Subject: Remote demolition robot for indoor strip-out

Dear design office,

We buy plant for a group of public power and water utilities. Our crews clear old pump halls, switch rooms and shafts where nobody should stand under the work. We want a radio-controlled demolition robot of the 1 t class, with an arm and a grapple. The framework tender is for about 150 machines a year.

The machine must drive through a 900 mm doorway, and weigh no more than 1,200 kg with its grapple, because of old floors and goods lifts. It should travel at 2 km/h or more and climb ramps of 1 in 4. Some sites have no door at all, so a crane must be able to lower it on four slings.

At work, the joint that carries the tool must reach 2.2 m from the axis about which the arm turns, in every direction. The arm's end carries 140 kg, counting the tool and whatever it holds. On a level floor we want a quarter more than that in hand against tipping. We often work along walls, so the back of the turning part must not swing out past the machine's sides.

Power comes from our site outlets: 400 V, three-phase, 32 A, five-pin to IEC 60309. We expect 11 kW, and no exhaust. Crews work eight-hour shifts in wet dust at up to 30 °C, and hose the machine down afterwards.

The stop must cut motor and movement even if the control electronics have failed.

Our own workshops do the repairs, with ordinary tools. Bearings, seals and hoses should come from the general trade. We are looking for a sound machine in the middle of the market. Price counts in the tender, but so do repair time and parts supply.

Please tell us plainly where a target can't be met.

Kind regards,
Plant Procurement

---

## What the door and the reach ask for

The hard pair is a 900 mm door and a loaded arm 2.2 m out. I plan for 160 kg of arm with its cylinders and 810 kg for the rest. Both are estimates, to be weighed. The tipping case is 140 × 1.25 = 175 kg at the tool joint. The joints must also hold 140 kg when the grapple's long adapter points straight out, which puts the load 0.68 m beyond that joint.

| Choice | Alternative | Why it loses | Chosen |
|---|---|---|---|
| Stance | Tracks only, 840 mm wide, ballasted to 1,200 kg | 175 × 1.78 + 160 × 0.83 = 444 kg m tips it; 965 × 0.42 = 405 holds | Four folding legs |
| What turns | The whole upper body | Motor and pump, 760 × 300 mm, alone sweep a radius of 409 mm; tank and arm root come on top | A turret on a fixed body |
| Foot of the second arm's cylinder | On the first arm | With its cylinder still, a level second arm then tips 66° as the first swings from 56° to 122°; from the turret, only 12° | On the turret |
| Actuation | Electric screws | The second arm's would need 63.5 kN × 84 mm/s = 5.3 kW from a motor of its own beside the arm | Cylinders fed by one pump |

## Legs that fold inside the track width

The feet stand 1,392 mm apart lengthwise and 1,510 mm across, centre to centre. The front pair is nearest the slew axis, at 0.67 m. At full reach, at most 175 × 1.76 + 160 × 0.81 = 438 kg m tips, and 810 × 0.696 = 564 holds. The lowered legs lift the tracks 48 mm clear. Folded, the feet lie within 383 mm of the middle.

## Three links

The links are 685, 1,150 and 755 mm long. The first arm's cylinder stops it at 56° and at 122° above level. At 56°, the tool joint reaches 135 + 685 cos 56° + 1,905 = 2,423 mm in every direction, and the second arm's cylinder clears the rear cover. A stop at 37° would give 2,587 mm, but with the adapter straight out the machine would then tip at 167 kg at the very most, only 19% above 140, as the arm's own weight moves out too. Past about 124°, the arm's head would swing out past the machine's side.

The third arm folds in to 100° from the second arm's line. With the tool curled right in, the adapter then passes 50 mm under the third arm's cylinder. At 120° it would strike the second arm, so I give up those 20° of fold.

The second arm is a welded box. At its shallow part, 3.5 kN m over 643 mm² flanges 84 mm apart gives at most about 65 MPa, as the cylinder beneath takes part of it.

Needs and supply at 165 bar, the arm joints at full reach:

| Axis | Needs | Gets |
|---|---|---|
| First arm, 70/40 cylinder | 2.4 kN m | 42.8 kN × 194 mm = 8.3 |
| Second arm, 70/40 | 4.9 kN m | 63.5 kN × 193 mm = 12.2 |
| Third arm, 63/35 | 2.3 kN m | 51.4 kN × 98 mm = 5.0 |
| Tool tilt, 63/35 | 140 × 9.81 × 0.68 = 0.93 kN m | 3.5 rated |
| Leg, 63/35 | Rocking on two diagonal feet, 9.0 kN × 0.47 m = 4.2 kN m | 51.4 kN × 82 mm = 4.2; its valve holds 5.4 |
| Slew, on a 5° lean | 0.6 kN m | 1.8 rated |
| Both tracks, 1 in 4 | 2.5 kN | 2 × 800 / 0.126 = 12.7 kN |

A four-point ball ring carries the turret. Its overturning moment is at most 6.6 kN m, so the inner ring's most loaded M12 screw sees 4 × 6,600 / (16 × 0.31) = 5.3 kN. The slew brake holds the arm through the pinion, which therefore sits on a splined shaft: 340 N m / 14.75 mm = 23 kN, on half of its 14 teeth of 2.1 × 33 mm, gives 48 MPa. A key would see five times that. Every cylinder has a valve that holds the load if a hose bursts, and that gives way at 210 bar.

## 11 kW from a 32 A outlet

An increased-output 132M motor gives 11 kW at 22 A. It drives a 28 cm³ load-sensing pump: 28 × 1,460 = 41 l/min. A limiter holds the pump's input to 11 kW, so full flow isn't there at full pressure. The next frame up, 160M, doesn't go between belly and deck.

The radio receiver's stop contacts and the stop button run through a two-channel safety relay. It drops the contactors of motor and valve coils, whatever the driver boards do.

## Hoses through a turning joint

A rotary union with three oil ways and a slip ring lets the turret turn endlessly. Pressure hoses to the valve banks are DN12, those to the arm's cylinders DN10, and the tool's DN6. The tool's hoses are clamped on the third arm and the adapter. From there they arch up and outward to 45° connectors, so that they stand clear of the swinging grapple. A steel bow holds the site cable off the tail; its foot is screwed to a shelf across the frame's sides, so the tail panel takes none of the pull.

## Pieces at 150 machines a year

This volume doesn't pay for casting dies or injection moulds. Plate work and one-sided forming tools suit it.

| Pieces | Material | Process, and what it asks |
|---|---|---|
| Frame, legs, arms, turret, grapple | S355 plate, 3 to 25 mm | Laser, fold, weld; pin holes finished through both cheeks after welding, ring seats milled last |
| Hubs, caps, sleeves | S355 | Turned; hub bores finished after welding |
| Joint and wheel pins | 42CrMo4 | Turned, induction-hardened, ground; a groove under the head lets the wheel run out |
| Slew pinion | 16MnCr5 | Hobbed, its splined bore broached, case-hardened |
| Sprockets, track rollers | C45 | Sprockets laser-cut with hardened teeth; rollers turned |
| Covers, hood | ASA, 4 mm | Vacuum-formed with 3° draft, then routed |
| Tank gasket | NBR | Laser-cut |
| Valve driver boards | FR4, four layers | Placed and reflowed |

Bought in: cylinders, travel drives, rubber tracks, slew ring and motor, union, motor, pump, valves, cooler, rotator, switchgear and hoses. Idlers and rollers all run on 6205 bearings behind standard 30 × 52 × 7 seals.

## Assembly and service

Weld and machine the frame, then fit the tracks and the front legs. The slew motor and the closed tank go in next, and the power pack slides in from the rear. Tail panel and rear legs close the frame. Slew ring, lower valves and electrics, turret, arms and upper valves follow. Hoses and cables are laid before hood and covers close the machine, and the tool with its own hoses comes last. Sheet edges that cables pass are rounded before painting. Front and rear covers come off with the hood in place, the rear one after the cable bow, and three screwed plates close the hand holes. Pivot pins are greased through nipples.

## Check against the brief

The swivels that the tool's hoses still need, and the stroke sensors for the cylinders of third arm and tilt, aren't in the model that follows, and they hold up release.

- **900 mm door:** met, 788 mm over the cover screws with the legs folded.
- **1,200 kg:** met by estimate, 1,045 kg with grapple; to be weighed.
- **2.2 m all round:** met, 2.42 m.
- **140 kg at the arm's end:** met by the joint forces; fatigue of the arms' welds and pins must still be worked out before release. Adapter, rotator and grapple take about 75 kg of it, which leaves 65 kg in the jaws.
- **A quarter in hand against tipping:** met by estimate. With the load at the tool joint, the machine tips at (564 − 130) / 1.76 = 247 kg. With the adapter straight out, it tips at (564 − 130) / 2.44 = 178 kg, 27% above 140. That clears 175 kg by only 3, on estimated weights, so it is to be weighed and tested. If it falls short, the first arm's cylinder must stop it above 56°; the reach has 0.22 m to spare.
- **Back inside the sides:** met, 374 mm radius for turret and hood, and 382 mm for the first arm's head when it leans right back, inside 390. The stop at 122° that keeps it there costs some work close in.
- **2 km/h:** met, 53 rpm × 0.79 m = 42 m/min, or 2.5 km/h.
- **Ramp of 1 in 4:** pull is ample; grip in the wet to be tested.
- **Four slings:** four 28 mm shackle holes; lift to be proof-tested.
- **400 V, 32 A, 11 kW, no exhaust:** met in running, with 22 A for the motor. It starts straight on the line, so the starting peak is to be tested on the site's breakers. If they trip, a soft starter must be added.
- **Radio control:** the receiver is built in; the operator's control box is still to be chosen.
- **Eight hours at 30 °C:** to be tested. The cooler sheds 70 W/K × 35 K = 2.5 kW with the oil at 65 °C. The heat that the oil takes up is still to be worked out; if it is more, the cooler must grow.
- **Wet dust and hosing:** sealed electrics and wheels; to be tested.
- **Independent stop:** provided by the relay; to be tested with faults put in.
- **Repairs with ordinary tools:** to be tested. Pins come out with spanners, hex keys and circlip pliers; bushes and wheel bearings need a press. Repair times aren't known yet and are to be taken on the first machine; the power pack comes out only after rear legs and tail panel.
- **Trade parts:** met for wheel bearings, seals and hoses. Whether the joints' bushes, with their 3 mm walls, are catalogue sizes is to be checked. Slew ring and cylinders are ordered to our sizes. Will you accept a slew ring from us alone, or shall we redraw deck and turret for a catalogue one?
- **Middle price:** not costed; the bought parts need quotes before we tender.

Weak spots, which stay open where something must change or be tried:

- With third arm and tool both curled right in, the hanging grapple can still swing against the arms. The operator can't be left to keep it off: the cylinders of third arm and tilt must get stroke sensors, so that the controller limits the curl.
- The tilt's pull falls below 3.5 kN m near full curl, to 35.6 kN × 117 mm × 148 / 248 = 2.5, which still covers the 0.93 it needs.
- Arm and jaw hubs have 1 mm of end play.
- The grip on smooth pieces, and the twist in the tool's hoses, need watching on the first machine. The jaws' hollow edges are toothed, as smooth ones would let wet pipe slip; they are to be tried on it. The hoses must get swivels at the rotator, whose connectors stand only 24 mm apart: the room for them is to be worked out.

design.py (build123d, millimetres) builds the pieces and their assembly, and ends with product, the parts list, where each made piece names the folder of its shop programs. Its other words: bodies: what moves as one, the first standing still; joins: how the copies of a body hold; joints: a tree, each at 0 in the pose drawn; loops: pins that close a linkage; couples: gears, screws, belts and cables; cables: drawn only; order: each copy with the way it comes from, and how far; show: about six seconds of the product at work; yearly: how many are made in a year; spec: the ratings, loads, sizes and flows of such a product; drives: what moves each axis; tools: tool points with their payload. Part 1 of 6:

FILE: design.py
"""Tracked electro-hydraulic demolition robot, 1 t class, with a hanging grapple.

The nose points to -x. The body is fast to the undercarriage; the hooded turret slews on it.
Plates are drawn flat on XY. In a link's own frame X runs along the link and Z along its pins.
"""

import math
from collections import defaultdict
from functools import cache

from build123d import *


UP, DOWN, AHEAD, BACK, RIGHT, LEFT = (0, 0, 1), (0, 0, -1), (1, 0, 0), (-1, 0, 0), (0, 1, 0), (0, -1, 0)

# Stock plate
T3, T5, T6, T8, T10, T13, T16, T25 = 3.04, 4.76, 6.35, 7.94, 9.53, 12.7, 15.88, 25.4
BEND_R = {T3: 4, T5: 8, T6: 12}  # inside radii on the brake
# Every screw goes in with medium thread locker, and with thread sealant in the tank and the cabinet; nuts have a nylon insert.
CLEAR = {3: 3.4, 4: 4.5, 5: 5.5, 6: 6.6, 8: 9, 10: 11, 12: 13.5, 16: 17.5}
PITCH = {3: 0.5, 4: 0.7, 5: 0.8, 6: 1, 8: 1.25, 10: 1.5, 12: 1.75, 16: 2}
WELD_GAP = 0.4  # of a tube in its cut hole, on the diameter

# Pin joints: a hub with two flanged bushes between the cheeks of a fork
FORK_GAP = 114
HUB_L = 108
HUB_D = {30: 52, 35: 60, 40: 68}  # by the pin's diameter
BUSH_WALL, BUSH_L, BUSH_FLANGE, BUSH_PRESS = 3, 30, 2.5, 0.06
PIN_PLAY, PIN_FLOAT = 0.06, 0.4  # H8/f7 on the diameter; along the pin
AXLE_DRAW = 1.5  # a wheel's pin is so much shorter than its grip: its bolt clamps the cheeks on the bearings' inner rings
PIN_HEAD = {20: 34, 25: 44, 30: 44, 35: 52, 40: 52}
PIN_HEAD_H, CAP_H, CAP_BOLT = 6, 6, 10
PIN_FLAT, PIN_STOP, STOP_PLAY = 4.5, (10, 26), 0.2  # a flat on the head lies against a bar on the cheek, so the pin turns only in its bushes
RELIEF_R = 1  # the groove under a pin's head, where the grinding wheel runs out
GREASE_AT, NIPPLE_D = 52, 8  # the greaseway opens between the two bushes
ANGLED_NIPPLES = {"reach base": 100}  # behind the slot liner, it points up out of the hood's slot
BOLT_THREAD, NIPPLE_THREAD = 17, 8  # depths
BOX_W = 98  # over the cheeks of the first and third arm, and of the leg carriers
HEAVY_GRIP, LIGHT_GRIP, LEG_GRIP = FORK_GAP + 2 * T16, FORK_GAP + 2 * T10, FORK_GAP + 2 * T6
BOSS_D, BOSS_L = 25, 18.5  # tapped M8 weld boss

# Tracks: rubber track 180 x 72 x 33 on an 11-tooth sprocket
HALF_WIDTH = 390
TRACK_W, TRACK_PITCH, TRACK_LINKS, SPROCKET_TEETH = 180, 72, 33, 11
TRACK_Y, AXLE_Z = HALF_WIDTH - TRACK_W / 2, 200
AXLE_X = (TRACK_LINKS - SPROCKET_TEETH) * TRACK_PITCH / 4
TRACK_PITCH_R = SPROCKET_TEETH * TRACK_PITCH / math.tau
TRACK_IN_R, TRACK_OUT_R, TREAD_H, HORN_H = 115, 138, 14, 18
ROLLER_D, ROLLER_L, ROLLER_BORE, ROLLER_WAIST, ROLLER_XS = 100, 110, 36, (61, 60), (-190, 0, 190)
ROLLER_Z = AXLE_Z - TRACK_IN_R + ROLLER_D / 2
DRIVE_SPIGOT, DRIVE_PCD, DRIVE_FLANGE, SPROCKET_PCD = 130, 184, 12, 150  # the travel drive's faces
DRIVE_TUBE, DRIVE_LOBE = 152.4, 88  # the tube that boxes the drive's plate to the frame side, and the side's radius round it
DRIVE_PORTS, DRIVE_DRAIN = [(x, 30, -73) for x in (-15, 15)], (0, 25, -92)
IDLER_HUB_L, IDLER_HUB_D, IDLER_BORE, IDLER_SHIM = 83, 75, 45, 0.5  # the shims are chosen to fill the gap as welded
IDLER_SEAT, SPROCKET_BORE = 51.98, 130.3  # N7 for a 6205 bearing; over the travel drive's hub
BEARING_BORE, BEARING_D, BEARING_W = 25, 52, 15  # 6205-2RS
SEAL_RING_D, SEAL_RING_L, SEAL_W = 30, 12.5, 7  # outside each bearing a shaft seal runs on a hardened ring, with grease packed behind it
WHEEL_PLAY = (FORK_GAP - ROLLER_L) / 2
WHEEL_SEAT, IDLER_GAP = BEARING_W + SEAL_RING_L + IDLER_SHIM - WHEEL_PLAY, IDLER_HUB_L + 2 * WHEEL_PLAY  # depth of a bearing's seat; between the fork's arms
IDLER_SLIDE, IDLER_SLOT_AT = 50, (5 - AXLE_X, AXLE_Z)
YOKE_X, BULKHEAD_X, TENSIONER_Z = -268, 60, 223
BEAM_TOP, BEAM_LID_Z, BEAM_LID_X = 272, 262, (-265, 235)
STUB_XS, STUB_Z = (-170, 130), 212
SIDE_COVER_SCREWS = [(-300, 248), (-95, 160), (205, 248)]

# Lower frame
FRAME_HALF, BELLY_Z, DECK_Z, FENDER_Z, NOSE_Z = 195, 150, 488, 450, 385
LEG_X = 696
NECK_X = LEG_X - BOX_W / 2 - T25
FLANGE_X = NECK_X - T13
FRAME_END = FLANGE_X - T13
CARRIER_BOLTS = [(y, z) for y in (-168, 168) for z in (180, 245, 310, 370)]
POST_TOP, LUG_LAP = NOSE_Z + 5, 9  # the tail panel's lugs lap the rear posts
FENDER_TOP, DECK_TOP = FENDER_Z + T6, DECK_Z + T25
NOSE_R, NOSE_FRONT, NOSE_TOP, NOSE_HALF = 660, -582, 492, 27  # the grey band under the nose; half its angle
DECK_X, TAIL_PANEL_X, TAIL_PANEL_TOP = (-305, 200), FRAME_END, 677
RIB_OFFSET, RIB_H = 126.5, 44  # under the deck, between the slew ring's bolts
CABLE_HOLE, CABLE_HOLE_AT = 20, (-74, 472)
HAND_HOLE, HAND_HOLE_LAP, HAND_HOLE_SCREWS = (300, 70), 10, (300, 60)
SIDE_HOLE_AT, BELLY_HOLE_X = (-30, 399), -255  # beside the union; under drain plug and suction valve

# Legs; (y, z) on the carrier, or (along, above) on the leg
LEG_PIVOT, LEG_ANCHOR = (285, 248), (254, 364)
LEG_L, LEG_ANGLE, LEG_RANGE = 460, -21.5, (-5, 110)
LEG_BACK = ((240, 121), (535, 44))
LEG_BELLY, LEG_TIP_Y = -52, 800
FOOT_Y, FOOT_W = (680, 830), 144
GUARD_RISE, PAD_RISE, PAD_SCREWS = 103, 38, 20
GUARD_TAIL, GUARD_DROP = 132, 92  # the tail's tip: with the leg folded, the hoses pass between it and the hub
GUARD_NECK = 12  # the guard is as narrow as its tail to this far past its screws, and so goes between the carrier's plates
CARRIER_LID_Z, HOSE_WAY = 398, (0, 335)  # the way through flange, neck and back plate
SHACKLE_HOLE, SHACKLE_AT = 28, (165, 332)  # for lashing, and for hoisting on four slings of 3 m
SELECTOR_Z, SELECTOR_SCREWS = 250, [(-45, 0), (45, 0)]

# Covers: vacuum-formed ASA
COVER_WALL, COVER_DRAFT, FORM_SKIRT = 4, 3, 20  # the forms reach FORM_SKIRT below the trimmed rim
COVER_Z, COVER_TOP, SHOULDER_Z, CHANNEL_Z = 480, 592, 700, 684
NOSE_X, SEAM_X, TAIL_X, SEAM_GAP, WELL_R = -590, -50, 622, 2, 358
WELL_SHIFT = 16  # the rear cover's well is wider by this, and lies so far ahead: drawn back twice as far, it clears the hood
COVER_SCREW_Z, FRONT_SCREW_XS, REAR_SCREW_XS = 497, (-190, -80), (-20, 280, 550)
NOSE_CENTRE, NOSE_CORNER_Y, NOSE_SCREW_ANGLE, NOSE_SCREW_Z = NOSE_FRONT + NOSE_R, 335, 25.5, 499
WASHER_T = 1.6  # large washers spread the load of the covers' screws
TAIL_WINDOW, WINDOW_R = (140, 655), 20  # half width and top
AERIAL_AT, BOW_SCREWS = (545, 292), [(440, 0), (515, 0)]
BOW_D, BOW_X, BOW_HALF, BOW_CLAMP_H = 17.462, (420, 580), 20, 24
BOW_SPLAY, BOW_R = 18, 45
BOW_FOOT_X, BOW_FOOT_HALF, BOW_SLOT_PLAY = (426, 585), 22, 3  # the bow's foot stands on the frame, in a slot of the cover
SHELF_X, SHELF_TOP = (520, 594), CHANNEL_Z - COVER_WALL  # the shelf bridges two uprights of the frame's sides
HOOD_R, HOOD_Z, HOOD_FRONT, HOOD_CROWN_Z = 368, 598, 280, -380  # the crown is turned about a lengthwise axis at HOOD_CROWN_Z
HOOD_RIDGE = ((-400, 787), (60, 880), (400, 690))
HOOD_SLOT = [(400, -105), (400, 105), (-235, 105, 150), (-338, 45, 30), (-338, -45, 30), (-235, -105, 150)]
HOOD_EARS, HOOD_SCREW_Z = (-145, -44, 44, 145), 615
BUMPER_HALF, BUMPER_H = 33.8, 168
BUMPER_SCREWS = [(-31, 5), (0, 135), (31, 5)]  # degrees round from the screw in the hood's ear, and height over it
VENT_ROLL, VENT_SCREWS = 8.5, (25, 75)  # the vent guard leans out with the crown

# Slew: four-point ball ring, 108 and 18 teeth of module 4
SLEW_X, SLEW_HEADING = -30, 94
SLEW_MODULE, RING_TEETH, PINION_TEETH, BACKLASH = 4, 108, 18, 0.3
RING_H, RING_STEP, RING_BORE, RING_RACE = 50, 6, 275, 350
RING_PCD, TURRET_PCD, RING_BOLTS = 310, 390, 16
SEAT_DEPTH, SEAT_W, PILOT_PLAY, PILOT_CHAMFER = 3, 50, 0.1, 0.5  # each ring's seat is faced after welding, round a pilot for its bore
SEAT_Z, SEAT_RING = DECK_TOP - SEAT_DEPTH, (430, 334)
PINION_BEARING, PINION_Z, PINION_W, GUARD_H = 150, 518, 34, 50
SPLINE_TEETH, SPLINE_ROOT, SPLINE_TIP, SPLINE_PLAY = 14, (13.7, 8.6), (15.8, 4), 0.03  # 1 1/4 in, 12/24 pitch; root and tip are a radius and half the tooth's angle there
SAE_A_PILOT, SAE_A_SEAT, SAE_A_BOLTS = 82.55, 82.6, 106.4  # SAE J744 A, two-bolt flange
UNION_D, UNION_PCD, UNION_COLLAR = 100, 128, 72  # the collar holds the rotor in its stator
UNION_HEAD_SIZE, UNION_WAY, DRIVER_PLAY = (108, 48), (118, 94), 1  # the head, its way through the turret plate, and its play each side in the driver's fork
TURRET_R, TURRET_Z = 350, SEAT_Z + RING_H + T13 - SEAT_DEPTH
TURRET_TOP = TURRET_Z + T13
DRIVER_SCREWS = [(-82, y) for y in (-30, 30)]
LINER_Y, LINER_SCREWS = 106, [(-255, 136), (-215, 136)]
HOSE_WINDOW, HOSE_WINDOW_Z = (124, 52), 617  # in the cheeks, beside the rotary union

# Arm; (out, up) on the turret, or (along, across) on a link
ARM_ROOT, REACH_ANCHOR, LIFT_ANCHOR = (135, 640), (-125, 635), (315, 640)
ARM1_L, ARM1_ANGLE, ARM1_EAR, ARM1_RANGE = 685, 74, (715, 110), (-18, 48)
ARM2_L, ARM2_ANGLE, ARM2_RANGE = 1150, -68, (-64, 46)
ARM2_LIFT_PIN, ARM2_FOLD_PIN = (210, -45), (350, -50)
ARM2_TOP = [(55, 49), (210, 81), (930, 81), (1070, 56)]  # middle of the top plate
ARM3_L, ARM3_ANGLE, ARM3_RANGE = 755, -90, (-10, 90)
ARM3_FOLD_PIN, ARM3_TILT_PIN, ROCKER_PIVOT = (147, -107), (-55, 115), (650, 0)
ARM3_CAP, CAP_HOLE = [(-66, 160), (-92, 113), (-33, -22), (5, -46)], (18, 42)  # the hole's diameter, and its distance from the cap's peak
ROCKER_L, ROCKER_EYE, LINK_L = 282, (208, 83), 185
MOUNT_L, MOUNT_ANGLE, MOUNT_RANGE, MOUNT_FACE = 170, -38, (-10, 130), -85
MOUNT_PLATE = (5, 195, 240)  # from, to, width
MOUNT_BOLTS = [(x, y) for x in (35, 165) for y in (-98, 98)]
MOUNT_DOWELS, DOWEL_D, DOWEL_SEAT = [(100, -98), (100, 98)], 12, 11.97
GUIDE_AT, GUIDE_W, GUIDE_H, GUIDE_R, GUIDE_D = (285, 0), 82, 49, 15, 9.525  # hose guide on the first arm
BULKHEAD_AT, COUPLINGS = 800, [(y, z) for y in (0, 38) for z in (30, 64)]
HOSE_GUARD_Y, HOSE_GUARD_SCREWS = 78, [(935, 32), (1035, 32)]
HOSE_CLAMP, CLAMP_PITCH, CLAMP_COVER = (30, 36, 27), 20, 3  # DIN 3015-3 for two hoses of 12
ARM3_CLAMP, ADAPTER_CLAMP, ADAPTER_CLAMP_TURN = (380, 66), (140, -315), 237  # they hold the tool's hoses on each side

# Tool: boom adapter, pendulum link, rotator, grapple
HANG_PIN, SWAY_DROP, ROTATOR_H, GRAPPLE_TURN = (75, -675), 105, 215, 102
SWING_RANGE, SWAY_RANGE = (-282, 6), (-35.5, 35.5)  # until the pieces meet
SWAY_GRIP = HUB_D[30] + 2 * T10
ROTATOR_FLANGE, ROTATOR_BOLTS = (130, 86, 14), (100, 56)
HOUSING_IN, HOUSING_L = 88, 470  # half the inside width; length
JAW_HUB_L = 2 * (HOUSING_IN - BUSH_FLANGE) - 1
JAW_PIVOT, JAW_EAR, JAW_TIE, JAW_RANGE = (190, -165), (-22, 82), (37, -76), (-4, 41)  # ear and tie lie inside the housing
JAW_BACK, JAW_WINDOW = [(50, -35), (101, -91), (123, -163), (114, -238), (66, -314)], (64, 24)
HOUSING_DEPTH, TEETH_Z, TOOTH = 240, -262, (30, 12)  # the teeth stand below the tie rods wherever the jaws are; pitch and height
GRIP_BAR_SCREWS = [(-105, -213), (-35, -197), (35, -197), (105, -213)]
LOCK_RING_D, LOCK_RING_PCD = 80, 60
TIE_BUSH = (23, 10)  # outside and length

# Cylinders: bore, rod, closed length, stroke, pin, width of base eye, width of rod eye;
# then the counterbalance valve: its side (degrees about the axis), its place along the tube, the way its ports face
BOX_EYE, WIDE_EYE, ARM2_EYE = BOX_W - 2 * T10 - 2, FORK_GAP - 2, FORK_GAP - 2 * T6 - 2
REACH_CYLINDER = (70, 40, 590, 281, 30, WIDE_EYE, BOX_EYE, -90, 380, (-1, 0, 0))
LIFT_CYLINDER = (70, 40, 530, 365, 30, WIDE_EYE, ARM2_EYE, 90, 390, (-1, 0, 0))
FOLD_CYLINDER = (63, 35, 672, 279, 30, ARM2_EYE, BOX_EYE, 180, 470, (0, 0, 1))
TILT_CYLINDER = (63, 35, 582, 320, 30, BOX_EYE, WIDE_EYE, 180, 215, (0, 0, -1))
LEG_CYLINDER = (63, 35, 346, 204, 30, WIDE_EYE, BOX_EYE, 180, 235, (1, 0, 0))
JAW_CYLINDER = (40, 25, 320, 145, 20, WIDE_EYE, FORK_GAP - 2 * T10 - 3, 0, 75, (-1, 0, 0))
CYLINDERS = {"Reach cylinder": REACH_CYLINDER, "Lift cylinder": LIFT_CYLINDER, "Fold cylinder": FOLD_CYLINDER, "Tilt cylinder": TILT_CYLINDER,
             "Leg cylinder": LEG_CYLINDER, "Jaw cylinder": JAW_CYLINDER}
SENSED = (REACH_CYLINDER, LIFT_CYLINDER)  # these have a stroke sensor
PISTON_L, SYSTEM_BAR, RELIEF_BAR = 30, 165, 180
HOLDING_BAR, CYLINDER_BAR = 210, 250  # a held cylinder gives way at the first, in either chamber, and is rated for the second
GREASED_EYES = {LEG_CYLINDER: (AHEAD,), JAW_CYLINDER: (AHEAD, BACK)}  # the nipple is on the rod's or the base's eye where the pin's head can't be reached

# Hoses by their bore: outside, least bend radius, rigid length of a swaged end. 4 is signal hose, 6 to 12 are ISO 11237 R17 for 210 bar, 16 and 19 EN 854 2TE for the return
HOSES = {4: (8, 35, 30), 6: (12, 50, 40), 8: (14, 55, 40), 10: (16, 65, 45), 12: (20, 90, 45), 16: (24, 90, 45), 19: (27, 110, 50)}

# Pins: diameter and grip
PINS = {"Root pin": (40, HEAVY_GRIP), "Elbow pin": (35, HEAVY_GRIP), "Fork pin": (30, HEAVY_GRIP), "Ear pin": (30, BOX_W), "Leg pin": (30, LEG_GRIP),
        "Hang pin": (30, LIGHT_GRIP), "Sway pin": (25, SWAY_GRIP), "Jaw pin": (25, 2 * (HOUSING_IN + T6)), "Tie pin": (20, LIGHT_GRIP), "Anchor pin": (30, BOX_W),
        "Idler pin": (BEARING_BORE, IDLER_GAP + 2 * (T13 + SEAL_RING_L)), "Roller pin": (BEARING_BORE, LIGHT_GRIP)}
AXLES = ("Idler pin", "Roller pin")
CLIP_GROOVE, CLIP_T, CLIP_END, CENTRE_HOLE = (28.6, 1.6), 1.5, 3, 5  # DIN 471 for a 30 shaft
CLIP_SHIM = 2  # under the circlip; it is chosen from 0 to 4 to suit the carrier as welded and painted

# Power pack: IEC 132 B35 motor (flange 300, holes on 265, spigot 230, shaft 38), SAE B pump
# The motor is the increased-output 132M with the long core: the basic 132M gives only 7.5 kW, and a 160M doesn't go between belly and deck
MOTOR_X, MOTOR_H, MOTOR_L, MOUNT_H = 145, 132, 435, 30
MOTOR_Z = BELLY_Z + T6 + MOUNT_H + MOTOR_H
MOTOR_FEET, BELL_FEET = [(x, y) for x in (89, 267) for y in (-108, 108)], [(-120, y) for y in (-108, 108)]
MOTOR_PCD, BELL_L, PUMP_L, PUMP_SET_SCREW = 265, 145, 180, 116
SAE_B_PILOT, SAE_B_BOLTS = 101.6, 146
SUCTION_AT, SUCTION_BORE, SUCTION_THREAD, SUCTION_STUB = (120, 212), 25, (33, 2), (50, 40, 3)  # thread and pitch; diameter, length and stand-out

# Tank, cooler, valves
TANK_X, TANK_HALF, TANK_Z = (-543, -310), 168, (BELLY_Z + T6 + T13, 482)
TANK_FEET, TANK_FOOT_D, TANK_FOOT_HOLE = [(x, y) for x in (-498, -355) for y in (-125, 125)], 60, 13
TANK_RIM, TANK_GASKET, BAFFLE_Y, BAFFLE_TOP = 24, (2, 1.6), 15, 380  # the gasket free and squeezed
TANK_BOLTS = [(x, y) for x in (-530, -323) for y in (-155, -85, 85, 155)] + [(sum(TANK_X) / 2, y) for y in (-155, 155)]
TANK_TOP = TANK_Z[1] + 2 * T10 + TANK_GASKET[1]
FILTER_AT, BREATHER_AT, LEVEL_AT, FILTER_SCREWS = (-475, -85), (-450, 100), (-390, 35), 96
LEAK_OIL_AT, DRAIN_AT, DRAIN_BOSS = (-345, -30), (-25, 190), (30, 16)
COOLER_Z, COOLER_SIZE, COOLER_SCREWS = 598, (290, 136, 65), [(y, z) for y in (-130, 130) for z in (-45, 45)]
AIR_WAY, AIR_WAYS, SHROUD = (112, 13), (118, 18, 2, 7), 20  # one pattern, in the core and in the tail panel; the shroud's depth
FAN_YS, FAN_SIZE, FAN_HOLES = (-62, 62), (120, 38), 105
SECTION, BANK_END, BANK_H, BANK_W = 42, 60, 110, 70
UPPER_BANK, LOWER_BANK = (0, 257), (405, 275)

# Electrics
CABINET_X, CABINET_Y, CABINET_H = (380, 595), (-362, -205), 215
CABINET_FEET = [(420, -338), (555, -338)]
DOOR_SCREWS = [(x, z) for x in (405, 570) for z in (66, CABINET_H - 25)]
CABINET_NOTCH = ((450, 527), (45, 90))
RIVET_NUT_D, RIVET_NUT_HEAD, GASKET = 7, 1, (8, 1.5)  # the door is screwed down on the nuts' heads, which squeezes its foam by a third
RAIL_Z, RAIL_L, RAIL_SCREWS = 130, 200, (-80, 80)
SWITCHGEAR = {  # place on the rail, width, height and depth
    "Phase relay": (-91, 17.5, 90, 70), "Fuse holder": (-52, 54, 85, 75), "Contactor": (1, 45, 124, 110), "Coil breaker": (33, 12.5, 85, 90),
    "Logic breaker": (47, 12.5, 85, 90), "Coil contactor": (65, 17.5, 85, 70), "Safety relay": (88, 22.5, 100, 115)}
CABINET_GLANDS = [(-240, 28, 25), (-285, 28, 25), (-322, 34, 16), (-322, 62, 16), (-322, 90, 16), (-290, 72, 16), (-226, 66, 16)]  # y, height, thread
SUPPLY_AT, SUPPLY_SIZE, SUPPLY_HOLES = (-200, -272), (262, 125, 44), (246, 95)  # the sealed 24 V supply lies outside the cabinet, and the fender takes its heat
PANEL_NUTS = {"Gland nut M16": (16, 21, 5, 1.5), "Gland nut M25": (25, 30, 5, 1.5), "Coupling nut": (18, 24, 6, 1.5), "Stop button nut": (22, 27, 5, 1),
              "Aerial nut": (12, 17, 4, 1)}  # thread, across flats, height, pitch
PANEL_ROW_Z, INLET_Y, STOP_Y, SWITCH_Y, INLET_HOLES = 490, 0, 108, -108, 60
MAINS_Y, MAINS_SIZE, MAINS_HOLES = -47, (202, 72, 85), (188, 58)  # the box behind inlet and main switch
MAINS_GLANDS = [(SWITCH_Y - 6, PANEL_ROW_Z - 10, 25), (INLET_Y + 5, PANEL_ROW_Z - 16, 16)]
PANEL_SCREWS = [(y, z) for y in (-165, 165) for z in (422, 455)]
STUD_FLANGE, LUG_T, LUG_MOUTH = 1, 1, (18.4, 0, 2.8)
BOARD_SIZE, BOARD_T, BOARD_HOLES, BOARD_CORNER = (140, 90), 1.6, (130, 80), 3
END_PLUG, PLUG_ROW, PLUG_H = 60, 36, 14  # the board's plugs: J1 to J4 at its ends, those of the coils along its sides
CASE_SIZE, CASE_WALL, BOARD_RISE = (168, 112, 48), 3, 10
LOWER_CASE, UPPER_CASE, RECEIVER_AT = (60, 295), (-175, 705), (20, -300)

BASE = (Align.CENTER, Align.CENTER, Align.MIN)
TOP = (Align.CENTER, Align.CENTER, Align.MAX)


# ---------------------------------------------------------------- sketch and feature helpers
def polar(radius, angle):
    return radius * math.cos(math.radians(angle)), radius * math.sin(math.radians(angle))


def circle_of(diameter, count, start=0):
    return [polar(diameter / 2, start + k * 360 / count) for k in range(count)]


def corners_of(length, width):
    return [(x * length / 2, y * width / 2) for x in (-1, 1) for y in (-1, 1)]


def facing(point, way, across=None):
    """A place at point whose Z points along way."""
    return Plane(point, x_dir=across, z_dir=way).location


def contour(corners):
    """A face with straight sides through (x, y) or (x, y, corner radius)."""
    if sum(a[0] * b[1] - a[1] * b[0] for a, b in zip(corners, [*corners[1:], corners[0]])) < 0:
        corners = corners[::-1]
    with BuildSketch() as face:
        with BuildLine():
            Polyline(*[corner[:2] for corner in corners], close=True)
        make_face()
        for x, y, *radius in corners:
            if radius:
                fillet(face.vertices().sort_by_distance((x, y, 0))[0], radius[0])
    return face.sketch


def both_sides(half):
    """The corners of an outline that is symmetric about x = 0, from its right half."""
    return [*half, *[(-x, *rest) for x, *rest in reversed(half) if x]]


def around(lobes):
    """A face whose rim runs anticlockwise round circles (x, y, r); r < 0 is a hollow, r = 0 a sharp corner."""
    runs = []
    for (ax, ay, ar), (bx, by, br) in zip(lobes, [*lobes[1:], lobes[0]]):
        out = math.atan2(by - ay, bx - ax) - math.acos((ar - br) / math.hypot(bx - ax, by - ay))
        normal = Vector(math.cos(out), math.sin(out))
        runs.append((Vector(ax, ay) + normal * ar, Vector(bx, by) + normal * br))
    with BuildSketch() as face:
        with BuildLine():
            for (start, end), (onward, _) in zip(runs, [*runs[1:], runs[0]]):
                Line(start, end)
                if (onward - end).length > 1e-6:
                    TangentArc(end, onward, tangent=(end - start).normalized())
        make_face()
    return face.sketch


def beside(line, distance):
    """A polyline moved to its left by distance."""
    ways = [(Vector(b) - Vector(a)).normalized() for a, b in zip(line, line[1:])]
    lefts = [Vector(-way.Y, way.X) for way in (ways[0], *ways, ways[-1])]
    return [tuple(Vector(p) + (a + b) * (distance / (1 + a.dot(b))))[:2] for p, a, b in zip(line, lefts, lefts[1:])]


def folded(line, thickness, radius=None):
    """The section of a sheet that is folded along line, its middle."""
    radius = radius or BEND_R[thickness]
    turns = [(Vector(b) - Vector(a)).cross(Vector(c) - Vector(b)).Z for a, b, c in zip(line, line[1:], line[2:])]
    sides = []
    for side in (1, -1):
        first, *inner, last = beside(line, side * thickness / 2)
        sides.append([first, *[(*p, radius + thickness * (turn * side < 0)) for p, turn in zip(inner, turns)], last])
    return contour(sides[0] + sides[1][::-1])


def through(diameter, points):
    """Round holes in the sketch that is open."""
    with Locations(*points):
        Circle(diameter / 2, mode=Mode.SUBTRACT)


def drill(diameter, depth, *places):
    """Holes that go down -Z from each place, in the part that is open."""
    with Locations(*places):
        Cylinder(diameter / 2, depth, align=TOP, mode=Mode.SUBTRACT)


def disc(diameter, low, high, at=(0, 0), mode=Mode.ADD):
    with Locations((*at, low)):
        Cylinder(diameter / 2, high - low, align=BASE, mode=mode)


def block(xs, ys, zs, mode=Mode.ADD):
    with Locations((min(xs), min(ys), min(zs))):
        Box(abs(xs[1] - xs[0]), abs(ys[1] - ys[0]), abs(zs[1] - zs[0]), align=Align.MIN, mode=mode)


def ports(mouths, way, size=20, length=22):
    """Hose connectors on a bought unit."""
    connector = turned([(0, 0), (size * 0.42, 0), (size * 0.42, -length * 0.45), (size * 0.55, -length * 0.45), (size * 0.55, -length), (0, -length)])
    with Locations(*[facing(mouth, way) for mouth in mouths]):
        add(connector)


def angled(knee, out, way, size):
    """A connector that stands out of its unit as far as knee, and from there faces way: its mouth, way, size and out."""
    way = Vector(way).normalized()
    return Vector(knee) + way * size, way, size, out


def leaning(out, toward):
    """The way that a connector of 45 degrees faces."""
    return Vector(out) + Vector(toward).normalized()


def connectors(entries):
    """Straight ones (mouth, way, size) and angled ones, on the bought unit that is open."""
    for mouth, way, size, *out in entries:
        ports([mouth], way, size, size if out else 24)
        if out:
            with Locations(facing(mouth - way * size, *out)):
                Cylinder(size / 2, 40, align=TOP)
                Sphere(size * 0.6)


def turned(profile):
    """A solid of revolution about Z through (radius, z)."""
    with BuildPart() as solid:
        with BuildSketch(Plane.XZ):
            add(contour(profile))
        revolve(axis=Axis.Z)
    return solid.part


def sleeve(outside, bore, length, edge=0.5):
    """A chamfered tube that stands on z = 0."""
    r, s, e = outside / 2, bore / 2, edge
    return turned([(s + e, 0), (r - e, 0), (r, e), (r, length - e), (r - e, length), (s + e, length), (s, length - e), (s, e)])


def plate(outline, thickness, *holes):
    """A flat piece; holes are (diameter, points)."""
    with BuildPart() as piece:
        with BuildSketch():
            add(outline)
            for diameter, points in holes:
                through(diameter, points)
        extrude(amount=thickness, dir=UP)
    return piece.part


def oblong(xs, ys, radius=None):
    return contour([(x, y, radius) if radius else (x, y) for x, y in ((xs[0], ys[0]), (xs[1], ys[0]), (xs[1], ys[1]), (xs[0], ys[1]))])


def strip(line, thickness, width, radius=None):
    """A strip of one width, folded along line, about z = 0."""
    with BuildPart() as piece:
        with BuildSketch():
            add(folded(line, thickness, radius))
        extrude(amount=width / 2, both=True)
    return piece.part


def on_flange(start, end, distance):
    """A place in the middle of a strip, so far along its flange from start; X runs across the strip."""
    way = (Vector(end) - Vector(start)).normalized()
    return facing(Vector(start) + way * distance, (-way.Y, way.X, 0), UP)


def gear(teeth):
    """An involute wheel of the slew module, with a tooth on +X."""
    pitch_r = SLEW_MODULE * teeth / 2
    base_r, root_r, tip_r = pitch_r * math.cos(math.radians(20)), pitch_r - 1.25 * SLEW_MODULE, pitch_r + SLEW_MODULE
    involute = lambda r: math.sqrt(max((r / base_r) ** 2 - 1, 0)) - math.acos(min(base_r / r, 1))
    half = lambda r: math.degrees((math.pi * SLEW_MODULE / 2 - BACKLASH) / (2 * pitch_r) + involute(pitch_r) - involute(r))
    start_r = max(base_r, root_r)
    radii = [start_r + (tip_r - start_r) * f for f in (0, 0.15, 0.4, 0.7, 1)]
    flanks = [[polar(r, side * half(r)) for r in radii] for side in (-1, 1)]
    with BuildSketch(mode=Mode.PRIVATE) as tooth:
        with BuildLine():
            for flank in flanks:
                Spline(flank)
            RadiusArc(flanks[0][-1], flanks[1][-1], -tip_r)
            Polyline(flanks[0][0], polar(root_r - 2, -half(start_r)), polar(root_r - 2, half(start_r)), flanks[1][0])
        make_face()
    with BuildSketch() as wheel:
        Circle(root_r)
        with PolarLocations(0, teeth):
            add(tooth.sketch)
    return wheel.sketch


# ---------------------------------------------------------------- covers
LEAN = math.tan(math.radians(COVER_DRAFT))


def on_flank(x, side, depth=0):
    """A cover screw's place on the leaning side wall; depth is measured inward."""
    out = Vector(0, side, LEAN).normalized()
    return facing(Vector(x, side * (HALF_WIDTH - (COVER_SCREW_Z - COVER_Z) * LEAN), COVER_SCREW_Z) - out * depth, out, AHEAD)


def nose_wall(z):
    """The radius of the front cover's nose at a height."""
    return NOSE_CENTRE - NOSE_X - (z - COVER_Z + FORM_SKIRT) * LEAN


def nose_corner(side):
    return Pos(NOSE_CENTRE, 0, 0) * Rot(0, 0, 180 - side * NOSE_SCREW_ANGLE)


def front_cover_screws():
    on_nose = facing((nose_wall(NOSE_SCREW_Z), 0, NOSE_SCREW_Z), (1, 0, LEAN), RIGHT)
    return [place for side in (-1, 1) for place in (nose_corner(side) * on_nose, *[on_flank(x, side) for x in FRONT_SCREW_XS])]


def on_hood(angle, z):
    """A place on the hood's round wall: Z points out, Y up the wall."""
    return Rot(0, 0, angle) * facing((HOOD_R - (z - HOOD_Z) * LEAN, 0, z), (1, 0, LEAN), RIGHT)


def on_vent(side):
    """The vent guard's place on the hood's front slope: X runs down the slope from the hood's front edge, Z points out."""
    _, (x0, z0), (x1, z1) = HOOD_RIDGE
    slope = math.degrees(math.atan2(z0 - z1, x1 - x0))
    edge_z = z0 + (z1 - z0) * (HOOD_FRONT - x0) / (x1 - x0)
    return Pos(0, 0, HOOD_CROWN_Z) * Rot(-side * VENT_ROLL, 0, 0) * Pos(HOOD_FRONT, 0, edge_z - HOOD_CROWN_Z) * Rot(0, slope, 0)


def eaves(form):
    """The edges between a form's upright walls and its roof."""
    roofs = [face for face in form.faces() if face.normal_at().Z > 0.35]
    return [edge for edge in form.edges() if sum(any(edge.is_same(e) for e in face.edges()) for face in roofs) == 1]


@cache
def front_cover_form(inset=0):
    """The front cover as a solid, inset from its outside."""
    half = HALF_WIDTH + FORM_SKIRT * LEAN
    x, y = NOSE_CENTRE - math.sqrt((NOSE_CENTRE - NOSE_X) ** 2 - NOSE_CORNER_Y**2), NOSE_CORNER_Y
    with BuildPart() as form:
        with BuildSketch(Plane.XY.offset(COVER_Z - FORM_SKIRT)) as plan:
            with BuildLine():
                Polyline((x, -y), (-260, -half), (20, -half), (20, half), (-260, half), (x, y))
                ThreePointArc((x, y), (NOSE_X, 0), (x, -y))
            make_face()
            fillet(plan.vertices().group_by(Axis.X)[1], 400)
            fillet(plan.vertices().group_by(Axis.X)[0], 35)
            if inset:
                offset(amount=-inset)
        extrude(amount=150, taper=COVER_DRAFT)
        with BuildSketch(Plane.XZ.shift_origin((SLEW_X, 0, 0))):
            add(contour(both_sides([(640, 300), (640, 450), (485, COVER_TOP, 200)])))
            if inset:
                offset(amount=-inset)
            split(bisect_by=Plane.YZ)
        revolve(axis=Axis((SLEW_X, 0, 0), UP), mode=Mode.INTERSECT)
        fillet(eaves(form.part), 16 - inset)
    return form.part


@cache
def rear_cover_form(inset=0):
    grow = FORM_SKIRT * LEAN - inset
    with BuildPart() as form:
        with BuildSketch(Plane.XY.offset(COVER_Z - FORM_SKIRT)):
            add(oblong((-150 - grow, TAIL_X + grow), (-HALF_WIDTH - grow, HALF_WIDTH + grow), 40 - inset))
        extrude(amount=260, taper=COVER_DRAFT)
        with BuildSketch(Plane.XZ):  # the ramp up to the shoulders
            add(contour([(-300, 300), (700, 300), (700, SHOULDER_Z), (365, SHOULDER_Z, 50), (265, COVER_TOP, 30), (-300, COVER_TOP)]))
            if inset:
                offset(amount=-inset)
        extrude(amount=400, both=True, mode=Mode.INTERSECT)
        with BuildSketch(Plane.XZ.shift_origin((SLEW_X, 0, 0))):  # the bay that the hood turns in
            add(contour(both_sides([(386, COVER_TOP), (446, 760)])))
            if inset:
                offset(amount=inset)
            split(bisect_by=Plane.YZ)
        revolve(axis=Axis((SLEW_X, 0, 0), UP), mode=Mode.SUBTRACT)
        with BuildSketch(Plane.YZ):  # the channel between the shoulders
            add(contour(both_sides([(140, CHANNEL_Z, 30), (196, 740)])))
            if inset:
                offset(amount=inset)
        extrude(amount=700, mode=Mode.SUBTRACT)
        fillet([edge for edge in form.edges().filter_by(Axis.X) if abs(edge.center().Y) < 200 and edge.center().Z > SHOULDER_Z - 5], 12 - inset)
        walls = [face for face in form.faces() if 0 < face.normal_at().Z < 0.1]
        fillet([e for e in form.edges() if e.center().Z > COVER_Z and sum(any(e.is_same(o) for o in f.edges()) for f in walls) == 1], 16 - inset)
        bay = max(form.faces().filter_by(GeomType.CONE), key=lambda face: face.area)
        fillet([edge for edge in bay.edges() if edge.center().Z > COVER_TOP + 1], 8 - inset)
    return form.part


@cache
def hood_form(inset=0):
    crown_axis = Axis((0, 0, HOOD_CROWN_Z), AHEAD)
    with BuildPart() as form:
        with BuildSketch(Plane.XY.offset(HOOD_Z - FORM_SKIRT)):
            Circle(HOOD_R + FORM_SKIRT * LEAN - inset)
        extrude(amount=320, taper=COVER_DRAFT)
        with BuildSketch(Plane.YZ):  # the leaning facet on each side
            add(contour(both_sides([(408, 500), (276, 900)])))
            if inset:
                offset(amount=-inset)
        extrude(amount=400, both=True, mode=Mode.INTERSECT)
        fillet(form.edges().filter_by(lambda e: abs(e.center().Y) > 150 and HOOD_Z < e.center().Z < 890), 40 - inset)
        with BuildSketch(Plane.XZ, mode=Mode.PRIVATE) as ridge:
            rear, peak, front = HOOD_RIDGE
            add(contour([(rear[0], 200), (front[0], 200), front, (*peak, 380), rear]))
            if inset:
                offset(amount=-inset)
        crown = revolve(ridge.sketch, crown_axis, mode=Mode.PRIVATE)
        add(crown.rotate(crown_axis, 180), mode=Mode.INTERSECT)
        fillet(eaves(form.part), 20 - inset)
    return form.part


@cache
def make_front_cover():
    with BuildPart() as cover:
        add(front_cover_form())
        add(front_cover_form(COVER_WALL), mode=Mode.SUBTRACT)
        split(bisect_by=Plane.XY.offset(COVER_Z))
        split(bisect_by=Plane.YZ.offset(SEAM_X - SEAM_GAP / 2), keep=Keep.BOTTOM)
        disc(2 * WELL_R, COVER_Z, SHOULDER_Z, (SLEW_X, 0), Mode.SUBTRACT)
        drill(CLEAR[6], 10, *[place * Pos(0, 0, 2) for place in front_cover_screws()])
    return cover.part


def bow_foot_outline(play=0):
    (x0, x1), half = BOW_FOOT_X, BOW_FOOT_HALF + play
    return oblong((x0 - play, x1 + play), (-half, half), 4 + play)


@cache
def make_rear_cover():
    with BuildPart() as cover:
        add(rear_cover_form())
        add(rear_cover_form(COVER_WALL), mode=Mode.SUBTRACT)
        split(bisect_by=Plane.XY.offset(COVER_Z))
        split(bisect_by=Plane.YZ.offset(SEAM_X + SEAM_GAP / 2))
        disc(2 * (WELL_R + WELL_SHIFT), COVER_Z, SHOULDER_Z, (SLEW_X - WELL_SHIFT, 0), Mode.SUBTRACT)
        with BuildSketch(Plane.YZ.offset(TAIL_X - 30)):  # window for cooling air and the controls
            add(oblong((-TAIL_WINDOW[0], TAIL_WINDOW[0]), (COVER_Z - 40, TAIL_WINDOW[1]), WINDOW_R))
        extrude(amount=40, mode=Mode.SUBTRACT)
        drill(CLEAR[6], 10, *[on_flank(x, side, -2) for x in REAR_SCREW_XS for side in (-1, 1)])
        with BuildSketch(Plane.XY.offset(SHELF_TOP - 2)):
            add(bow_foot_outline(BOW_SLOT_PLAY))
        extrude(amount=10, mode=Mode.SUBTRACT)
        drill(CLEAR[12], 10, (*AERIAL_AT, SHOULDER_Z + 2))
    return cover.part


def on_bumper(turn, rise):
    """A place on a bumper's inside: Z points out."""
    return Pos(0, rise, -HOOD_R - 1) * Rot(0, turn, 0) * Pos(0, 0, HOOD_R + 1)


def hood_holes():
    return [*[on_hood(a, HOOD_SCREW_Z) for a in HOOD_EARS],
            *[on_hood(a, HOOD_SCREW_Z) * on_bumper(*screw) for a in HOOD_EARS if abs(a) > 90 for screw in BUMPER_SCREWS],
            *[on_vent(side) * Pos(-x, 0) for side in (-1, 1) for x in VENT_SCREWS]]


@cache
def make_hood():
    with BuildPart() as hood:
        add(hood_form())
        add(hood_form(COVER_WALL), mode=Mode.SUBTRACT)
        split(bisect_by=Plane.XY.offset(HOOD_Z))
        split(bisect_by=Plane.YZ.offset(HOOD_FRONT), keep=Keep.BOTTOM)
        with BuildSketch(Plane.XY.offset(HOOD_SCREW_Z)):
            add(contour(HOOD_SLOT))
        extrude(amount=300, mode=Mode.SUBTRACT)
        drill(CLEAR[6], 10, *[place * Pos(0, 0, 2) for place in hood_holes()])
    return hood.part


def rolled(radius, thickness, half_angle, low, high):
    """A rolled plate about the Y axis through (0, 0, -radius), with its inside on z = 0."""
    with BuildPart() as shell:
        with BuildSketch(Plane.XZ.shift_origin((0, 0, -radius)).offset(-high)):
            Circle(radius + thickness)
            Circle(radius, mode=Mode.SUBTRACT)
            add(contour([(0, 0), polar(2 * radius, 90 - half_angle), polar(2 * radius, 90 + half_angle)]), mode=Mode.INTERSECT)
        extrude(amount=high - low)
    return shell.part


@cache
def make_hood_bumper():
    """One of the two steel panels round the back of the hood."""
    below = HOOD_SCREW_Z - HOOD_Z - 5
    with BuildPart() as bumper:
        add(rolled(HOOD_R + 1, T3, BUMPER_HALF, -below, BUMPER_H - below))
        fillet(bumper.edges().filter_by(GeomType.LINE).group_by(Axis.Y)[-1], 18)
        drill(CLEAR[6], 10, Pos(0, 0, 5), *[on_bumper(*screw) * Pos(0, 0, 5) for screw in BUMPER_SCREWS])
    return bumper.part


@cache
def make_left_vent_guard():
    """Lies on the hood's front slope and folds down over its open front."""
    _, (x0, z0), (x1, z1) = HOOD_RIDGE
    fold = 90 - math.degrees(math.atan2(z0 - z1, x1 - x0))
    knee = Vector(8, T3 / 2)
    hem = knee + Vector(polar(140, -fold))
    front = Plane((knee.X, 0, knee.Y), x_dir=(hem.X - knee.X, 0, hem.Y - knee.Y), z_dir=(knee.Y - hem.Y, 0, hem.X - knee.X))
    with BuildPart() as guard:
        with BuildSketch(Plane.XZ):
            add(folded([(-125, T3 / 2), tuple(knee)[:2], tuple(hem)[:2]], T3))
        extrude(amount=58, both=True)
        with BuildSketch(Plane.XY.offset(-1)):
            add(contour([(-126, -59), (-126, 59), (-75, 59)]))
        extrude(amount=T3 + 2, mode=Mode.SUBTRACT)
        with BuildSketch(front):
            with Locations((75, 0)), GridLocations(20, 0, 5, 1):
                SlotOverall(90, 11, rotation=90)
        extrude(amount=T3, both=True, mode=Mode.SUBTRACT)
        drill(CLEAR[6], 10, *[(-x, 0, 5) for x in VENT_SCREWS])
    return guard.part


@cache
def make_right_vent_guard():
    return mirror(make_left_vent_guard(), Plane.XZ)


BOW_FLANK = (2 * BOW_R * math.cos(math.radians(BOW_SPLAY)) - BOW_R - BOW_HALF) / math.sin(math.radians(BOW_SPLAY))


@cache
def make_cable_bow():
    """A loop of rod that holds the supply cable off the tail; it starts at the origin's height."""
    (x0, x1), r = BOW_X, BOW_HALF
    with BuildPart() as bow:
        with BuildLine() as path:
            run = Line((x0, -r), (x1, -r))
            for turn, straight in ((-BOW_SPLAY, BOW_FLANK), (180 + 2 * BOW_SPLAY, BOW_FLANK), (-BOW_SPLAY, x1 - x0)):
                bend = JernArc(run @ 1, run % 1, BOW_R, turn)
                run = Line(bend @ 1, bend @ 1 + bend % 1 * straight)
        with BuildSketch(Plane.YZ.shift_origin((0, -r, 0)).offset(x0)):
            Circle(BOW_D / 2)
        sweep(path=path.line)
    return bow.part


@cache
def make_bow_foot():
    """Welded under both legs of the bow; the screws pass through it, and take the cable's pull in shear."""
    return plate(bow_foot_outline(), T6, (CLEAR[10], BOW_SCREWS))

@cache
def make_bow_clamp():
    """Stands on the foot between the bow's legs and reaches over them; Y is up."""
    seat = BOW_D + WELD_GAP
    inner, z = BOW_HALF - seat / 2, BOW_D - seat / 2
    with BuildPart() as clamp:
        with BuildSketch():
            add(contour(both_sides([(inner, 0), (inner, z), (36, z), (36, BOW_CLAMP_H, 8)])))
            through(seat, both_sides([(BOW_HALF, z)]))
        extrude(amount=T25)
        drill(CLEAR[10], BOW_CLAMP_H, facing((0, BOW_CLAMP_H, T25 / 2), RIGHT))
    return clamp.part


# ---------------------------------------------------------------- pins, hubs and bosses
@cache
def headed_pin(diameter, length):
    """The head bears on z = 0."""
    r, head_r = (diameter - PIN_PLAY) / 2, PIN_HEAD[diameter] / 2
    with BuildPart() as pin:
        with BuildSketch(Plane.XZ):
            Polygon((0, -length), (r - 1, -length), (r, 1 - length), (r, 0), (head_r, 0), (head_r, PIN_HEAD_H - 2), (head_r - 2, PIN_HEAD_H), (0, PIN_HEAD_H), align=None)
            with Locations((r, -RELIEF_R)):
                Circle(RELIEF_R, mode=Mode.SUBTRACT)
        revolve(axis=Axis.Z)
    return pin.part


@cache
def capped_pin(diameter, length):
    """Tapped for the bolt of its cap. The head's flat faces +X."""
    with BuildPart() as pin:
        add(headed_pin(diameter, length))
        split(bisect_by=Plane.YZ.offset(flat_of(diameter)), keep=Keep.BOTTOM)
        drilled(PITCH[CAP_BOLT], CAP_BOLT, BOLT_THREAD, facing((0, 0, -length), DOWN))
    return pin.part


def pin_size(piece):
    """The diameter and length of a pin that has a cap."""
    diameter, grip = PINS[piece]
    return diameter, grip - AXLE_DRAW if piece in AXLES else grip + PIN_FLOAT


@cache
def pivot_pin(diameter, grip):
    """Grease goes in at the head and out between the bushes."""
    r = (diameter - PIN_PLAY) / 2
    with BuildPart() as pin:
        add(capped_pin(diameter, grip + PIN_FLOAT))
        drilled(1, NIPPLE_D, NIPPLE_THREAD, Pos(0, 0, PIN_HEAD_H))
        drilled(0, NIPPLE_D - 1, PIN_HEAD_H + grease_outlet(grip) + 3, Pos(0, 0, PIN_HEAD_H))
        drill(4, r + 1, facing((r + 1, 0, -grease_outlet(grip)), AHEAD))
    return pin.part


def flat_of(diameter):
    return PIN_HEAD[diameter] / 2 - PIN_FLAT


def grease_outlet(grip):
    return min(GREASE_AT, grip / 2)


def drilled(pitch, diameter, depth, place):
    """A blind hole with the drill's point; with a pitch it is tapped to depth and drilled three pitches deeper."""
    core, floor = (diameter - pitch) / 2, -depth - 3 * pitch
    thread = [(diameter / 2, 0), (diameter / 2, -depth), (core, -depth)] if pitch else [(core, 0)]
    add(place * turned([(0, 0), *thread, (core, floor), (0, floor - core * 0.6)]), mode=Mode.SUBTRACT)


def make_root_pin():
    return pivot_pin(*PINS["Root pin"])


def make_elbow_pin():
    return pivot_pin(*PINS["Elbow pin"])


def make_fork_pin():
    return pivot_pin(*PINS["Fork pin"])


def make_ear_pin():
    return pivot_pin(*PINS["Ear pin"])


def make_leg_pin():
    return pivot_pin(*PINS["Leg pin"])


def make_hang_pin():
    return pivot_pin(*PINS["Hang pin"])


def make_idler_pin():
    return capped_pin(*pin_size("Idler pin"))


def make_roller_pin():
    return capped_pin(*pin_size("Roller pin"))


def make_sway_pin():
    return pivot_pin(*PINS["Sway pin"])


def make_jaw_pin():
    return pivot_pin(*PINS["Jaw pin"])


def make_tie_pin():
    """The tie rods' bushes run dry, and the jaw cylinder's eyes have their own nipples."""
    return capped_pin(*pin_size("Tie pin"))


CLIP_AT = BOX_W + CLIP_SHIM
ANCHOR_L = CLIP_AT + CLIP_GROOVE[1] + CLIP_END


@cache
def make_anchor_pin():
    """It has a circlip for a cap, and the rod's eye has the nipple, so that the leg folds past it."""
    diameter, _ = PINS["Anchor pin"]
    with BuildPart() as pin:
        add(headed_pin(diameter, ANCHOR_L))
        split(bisect_by=Plane.YZ.offset(flat_of(diameter)), keep=Keep.BOTTOM)
        with BuildSketch(Plane.XZ):
            add(oblong((CLIP_GROOVE[0] / 2, diameter), (-CLIP_AT - CLIP_GROOVE[1], -CLIP_AT)))
            add(contour([(0, -ANCHOR_L), (CENTRE_HOLE / 2, -ANCHOR_L), (0, CENTRE_HOLE / 2 - ANCHOR_L)]))
        revolve(axis=Axis.Z, mode=Mode.SUBTRACT)
    return pin.part


@cache
def stop_bar(length):
    return plate(oblong((0, PIN_STOP[0]), (-length / 2, length / 2), 1), T6)


def make_pin_stop():
    return stop_bar(PIN_STOP[1])


def make_idler_pin_stop():
    """The flat of the idler's pin slides along it."""
    return stop_bar(PIN_STOP[1] + IDLER_SLIDE)


@cache
def make_pin_lock_ring():
    """Its bore has the flat of the jaw pin's head."""
    diameter, _ = PINS["Jaw pin"]
    with BuildSketch() as bore:
        Circle(PIN_HEAD[diameter] / 2 + 2 * STOP_PLAY)
        split(bisect_by=Plane.YZ.offset(flat_of(diameter) + STOP_PLAY), keep=Keep.BOTTOM)
    with BuildPart() as ring:
        with BuildSketch():
            Circle(LOCK_RING_D / 2)
            add(bore.sketch, mode=Mode.SUBTRACT)
            through(CLEAR[6], circle_of(LOCK_RING_PCD, 4, 45))
        extrude(amount=T6)
    return ring.part


@cache
def pin_cap(diameter):
    r, s = diameter / 2, CLEAR[CAP_BOLT] / 2
    return turned([(s, 0), (r, 0), (r, CAP_H - 2), (r - 2, CAP_H), (s, CAP_H)])


def make_large_pin_cap():
    return pin_cap(PIN_HEAD[40])


def make_pin_cap():
    return pin_cap(PIN_HEAD[30])


def make_small_pin_cap():
    return pin_cap(PIN_HEAD[20])


@cache
def make_root_hub():
    return sleeve(HUB_D[40], 40 + 2 * BUSH_WALL, HUB_L, 1)


@cache
def make_elbow_hub():
    return sleeve(HUB_D[35], 35 + 2 * BUSH_WALL, HUB_L, 1)


@cache
def make_hub():
    return sleeve(HUB_D[30], 30 + 2 * BUSH_WALL, HUB_L, 1)


def make_pendulum_hub():
    return make_hub()


@cache
def tapped_boss(diameter, length, thread):
    with BuildPart() as boss:
        Cylinder(diameter / 2, length, align=BASE)
        chamfer(boss.edges().filter_by(GeomType.CIRCLE), 0.5)
        drill(thread, length, (0, 0, length))
    return boss.part


def make_weld_boss():
    return tapped_boss(BOSS_D, BOSS_L, 8)


def make_drain_boss():
    return tapped_boss(*DRAIN_BOSS, 16)


# ---------------------------------------------------------------- lower frame
PINION_AT = Vector(SLEW_X, 0) + Vector(polar(SLEW_MODULE * (RING_TEETH + PINION_TEETH) / 2, PINION_BEARING))
SLEW_MOTOR = Pos(PINION_AT.X, PINION_AT.Y, DECK_Z) * Rot(0, 0, PINION_BEARING + 90)
SLEW_MOTOR_BOLTS = [tuple((SLEW_MOTOR * Pos(side * SAE_A_BOLTS / 2, 0)).position)[:2] for side in (-1, 1)]


def about_slew(points):
    return [(x + SLEW_X, y) for x, y in points]


@cache
def make_frame_side():
    band = NOSE_CENTRE - math.sqrt((NOSE_R - T5) ** 2 - FRAME_HALF**2)  # the front edge butts on the nose band's inside
    upright = [(FRAME_END, SHELF_TOP - T10), (SHELF_X[0], SHELF_TOP - T10), (SHELF_X[0] - 12, 468, 15)]
    with BuildPart() as side:
        with BuildSketch() as outline:
            add(contour([(-FRAME_END, BELLY_Z), (FRAME_END, BELLY_Z), *upright, (DECK_X[1] + 30, 468, 20), (DECK_X[1], DECK_Z), (DECK_X[0], DECK_Z),
                         (-335, 468, 20), (band, 468), (band, NOSE_Z), (-FRAME_END, NOSE_Z)]))
            with Locations((AXLE_X, AXLE_Z)):
                Circle(DRIVE_LOBE)
            fillet(outline.vertices().sort_by_distance((AXLE_X, BELLY_Z, 0))[:2], 30)
            through(78, [(AXLE_X, AXLE_Z + 12)])  # travel drive's ports
            through(36, [(-AXLE_X, AXLE_Z)])  # for a driver, to the idler pin's bolt
            through(CABLE_HOLE, [CABLE_HOLE_AT])
            with Locations(SIDE_HOLE_AT):
                SlotOverall(*HAND_HOLE, mode=Mode.SUBTRACT)
            through(6, moved(corners_of(*HAND_HOLE_SCREWS), SIDE_HOLE_AT))
        extrude(amount=T8)
    return side.part


@cache
def make_belly_plate():
    half = FRAME_HALF - T8
    with BuildPart() as belly:
        with BuildSketch():
            Rectangle(2 * FRAME_END, 2 * half)
            through(CLEAR[10], moved(MOTOR_FEET + BELL_FEET, (MOTOR_X, 0)))
            through(TANK_FOOT_HOLE, TANK_FEET)
            with Locations((BELLY_HOLE_X, 0)):
                SlotOverall(*HAND_HOLE, rotation=90, mode=Mode.SUBTRACT)
            through(6, moved(corners_of(*HAND_HOLE_SCREWS[::-1]), (BELLY_HOLE_X, 0)))
        extrude(amount=T6)
    return belly.part


@cache
def make_hand_hole_cover():
    return plate(RectangleRounded(*[size + 2 * HAND_HOLE_LAP for size in HAND_HOLE], 15), T5, (CLEAR[6], corners_of(*HAND_HOLE_SCREWS)))


@cache
def make_frame_post():
    """Takes the leg carrier's bolts; the power pack slides in between the rear pair."""
    return plate(oblong((-17, FRAME_HALF - CARRIER_BOLTS[-1][0]), (BELLY_Z, POST_TOP), 4), T13, (CLEAR[12], [(0, z) for y, z in CARRIER_BOLTS if y > 0]))


def ring_seat(pilot, top):
    """What the face mill takes away round a pilot, down from top."""
    r = (pilot - PILOT_PLAY) / 2
    return turned([(r - PILOT_CHAMFER, top), (r, top - PILOT_CHAMFER), (r, top - SEAT_DEPTH), (r + SEAT_W, top - SEAT_DEPTH), (r + SEAT_W, top)])


@cache
def make_slew_deck():
    (x0, x1), y = DECK_X, FRAME_HALF + 10
    notch = [(x0, 10, 8), (x0 + 55, 10, 15), (x0 + 55, -130, 15), (x0, -130, 8)]  # the tank's drain and its hoses pass here
    with BuildPart() as deck:
        with BuildSketch():
            add(contour([(x0, -y, 15), (x1, -y, 15), (x1, y, 15), (x0, y, 15), *notch]))
            through(12, about_slew(circle_of(RING_PCD, RING_BOLTS)) + SLEW_MOTOR_BOLTS)
            through(8, about_slew(circle_of(UNION_PCD, 4)))
            through(UNION_D, [(SLEW_X, 0)])
            through(SAE_A_SEAT, [tuple(PINION_AT)[:2]])
        extrude(amount=T25)
        with Locations((SLEW_X, 0)):
            add(ring_seat(RING_BORE, T25), mode=Mode.SUBTRACT)
    return deck.part


@cache
def make_deck_rib():
    half = FRAME_HALF - T8
    return plate(oblong((-half, half), (DECK_Z - RIB_H, DECK_Z)), T16)


@cache
def make_pinion_guard():
    """Stands on the deck round the slew pinion; +X points away from the ring."""
    return strip([(-36, -64), (10, -64), (46, -26), (46, 26), (10, 64), (-36, 64)], T3, GUARD_H)


def fender(side, *holes):
    """The shelf over a track; its upturned edge leans with the covers and takes their screws."""
    wall = lambda z: HALF_WIDTH - (z - COVER_Z) * LEAN - COVER_WALL - T6 / 2 - 0.05
    z = FENDER_Z + T6 / 2
    with BuildPart() as shelf:
        with BuildSketch(Plane.YZ.offset(-212)):
            add(folded([(side * FRAME_HALF, z), (side * wall(z), z), (side * wall(512), 512)], T6))
        extrude(amount=787)
        with BuildSketch(Plane.XY.offset(FENDER_Z)):
            add(contour([(x, side * y) for x, y in ((-515, FRAME_HALF), (FRAME_END, FRAME_HALF), (FRAME_END, 350), (575, 364), (-212, 364), (-250, 360), (-485, 322), (-502, 285))]))
        extrude(amount=T6)
        drill(6, 10, *[on_flank(x, side, 2) for x in (*FRONT_SCREW_XS, *REAR_SCREW_XS)])
        for diameter, points in holes:
            drill(diameter, T6, *[(*p, FENDER_TOP) for p in points])
    return shelf.part


def bank_feet(sections):
    return corners_of(sections * SECTION + 2 * BANK_END + 24, 28)


def moved(points, by):
    return [(x + by[0], y + by[1]) for x, y in points]


CASE_LUGS, RECEIVER_LUGS = [(0, -CASE_SIZE[1] / 2 - 9), (0, CASE_SIZE[1] / 2 + 9)], [(0, -48), (0, 48)]


@cache
def make_left_fender():
    return fender(-1, (6, CABINET_FEET), (4, moved(RECEIVER_LUGS, RECEIVER_AT) + moved(corners_of(*SUPPLY_HOLES), SUPPLY_AT)))


@cache
def make_right_fender():
    return fender(1, (CLEAR[8], moved(bank_feet(5), LOWER_BANK)), (4, moved(CASE_LUGS, LOWER_CASE)))


@cache
def make_nose_band():
    """Rolled; Y is the height. It has four vents a side and a hand hole."""
    inside = NOSE_R - T5
    with BuildPart() as band:
        add(rolled(inside, T5, NOSE_HALF, NOSE_Z, NOSE_TOP))
        for angle, length, width, lean in [(0, 76, 26, 0), *[(s * (17.5 + 2.3 * k), 52, 12, 90 - s * 20) for s in (-1, 1) for k in range(4)]]:
            with BuildSketch(Pos(0, 0, -inside) * Rot(0, angle, 0) * Pos(0, 435, inside - 5)):
                SlotOverall(length, width, rotation=lean)
            extrude(amount=15, mode=Mode.SUBTRACT)
    return band.part


def nose_ear_face(z):
    return nose_wall(z) - COVER_WALL - 0.05


@cache
def make_nose_ear():
    """Stands behind the nose band and reaches over it to the front cover; X is the radius"""
    inside, top, z = NOSE_R - T5 - 0.05, NOSE_TOP + 14, NOSE_SCREW_Z - COVER_WALL * LEAN
    with BuildPart() as ear:
        with BuildSketch():
            add(contour([(632, 468, 8), (inside, 468), (inside, NOSE_TOP), (nose_ear_face(NOSE_TOP), NOSE_TOP), (nose_ear_face(top), top), (632, top, 3)]))
        extrude(amount=T13)
        drilled(PITCH[6], 6, 14, facing((nose_ear_face(z), z, T13 / 2), (1, LEAN, 0)))
    return ear.part


@cache
def make_panel_lug():
    """Takes the tail panel's screws. Welded to side and post, it also ribs the side from the post up to the fender"""
    return plate(oblong((-14, FRAME_HALF - T8 - PANEL_SCREWS[-1][0]), (POST_TOP - LUG_LAP, 468), 3), T10, (8, [(0, z) for y, z in PANEL_SCREWS if y > 0]))
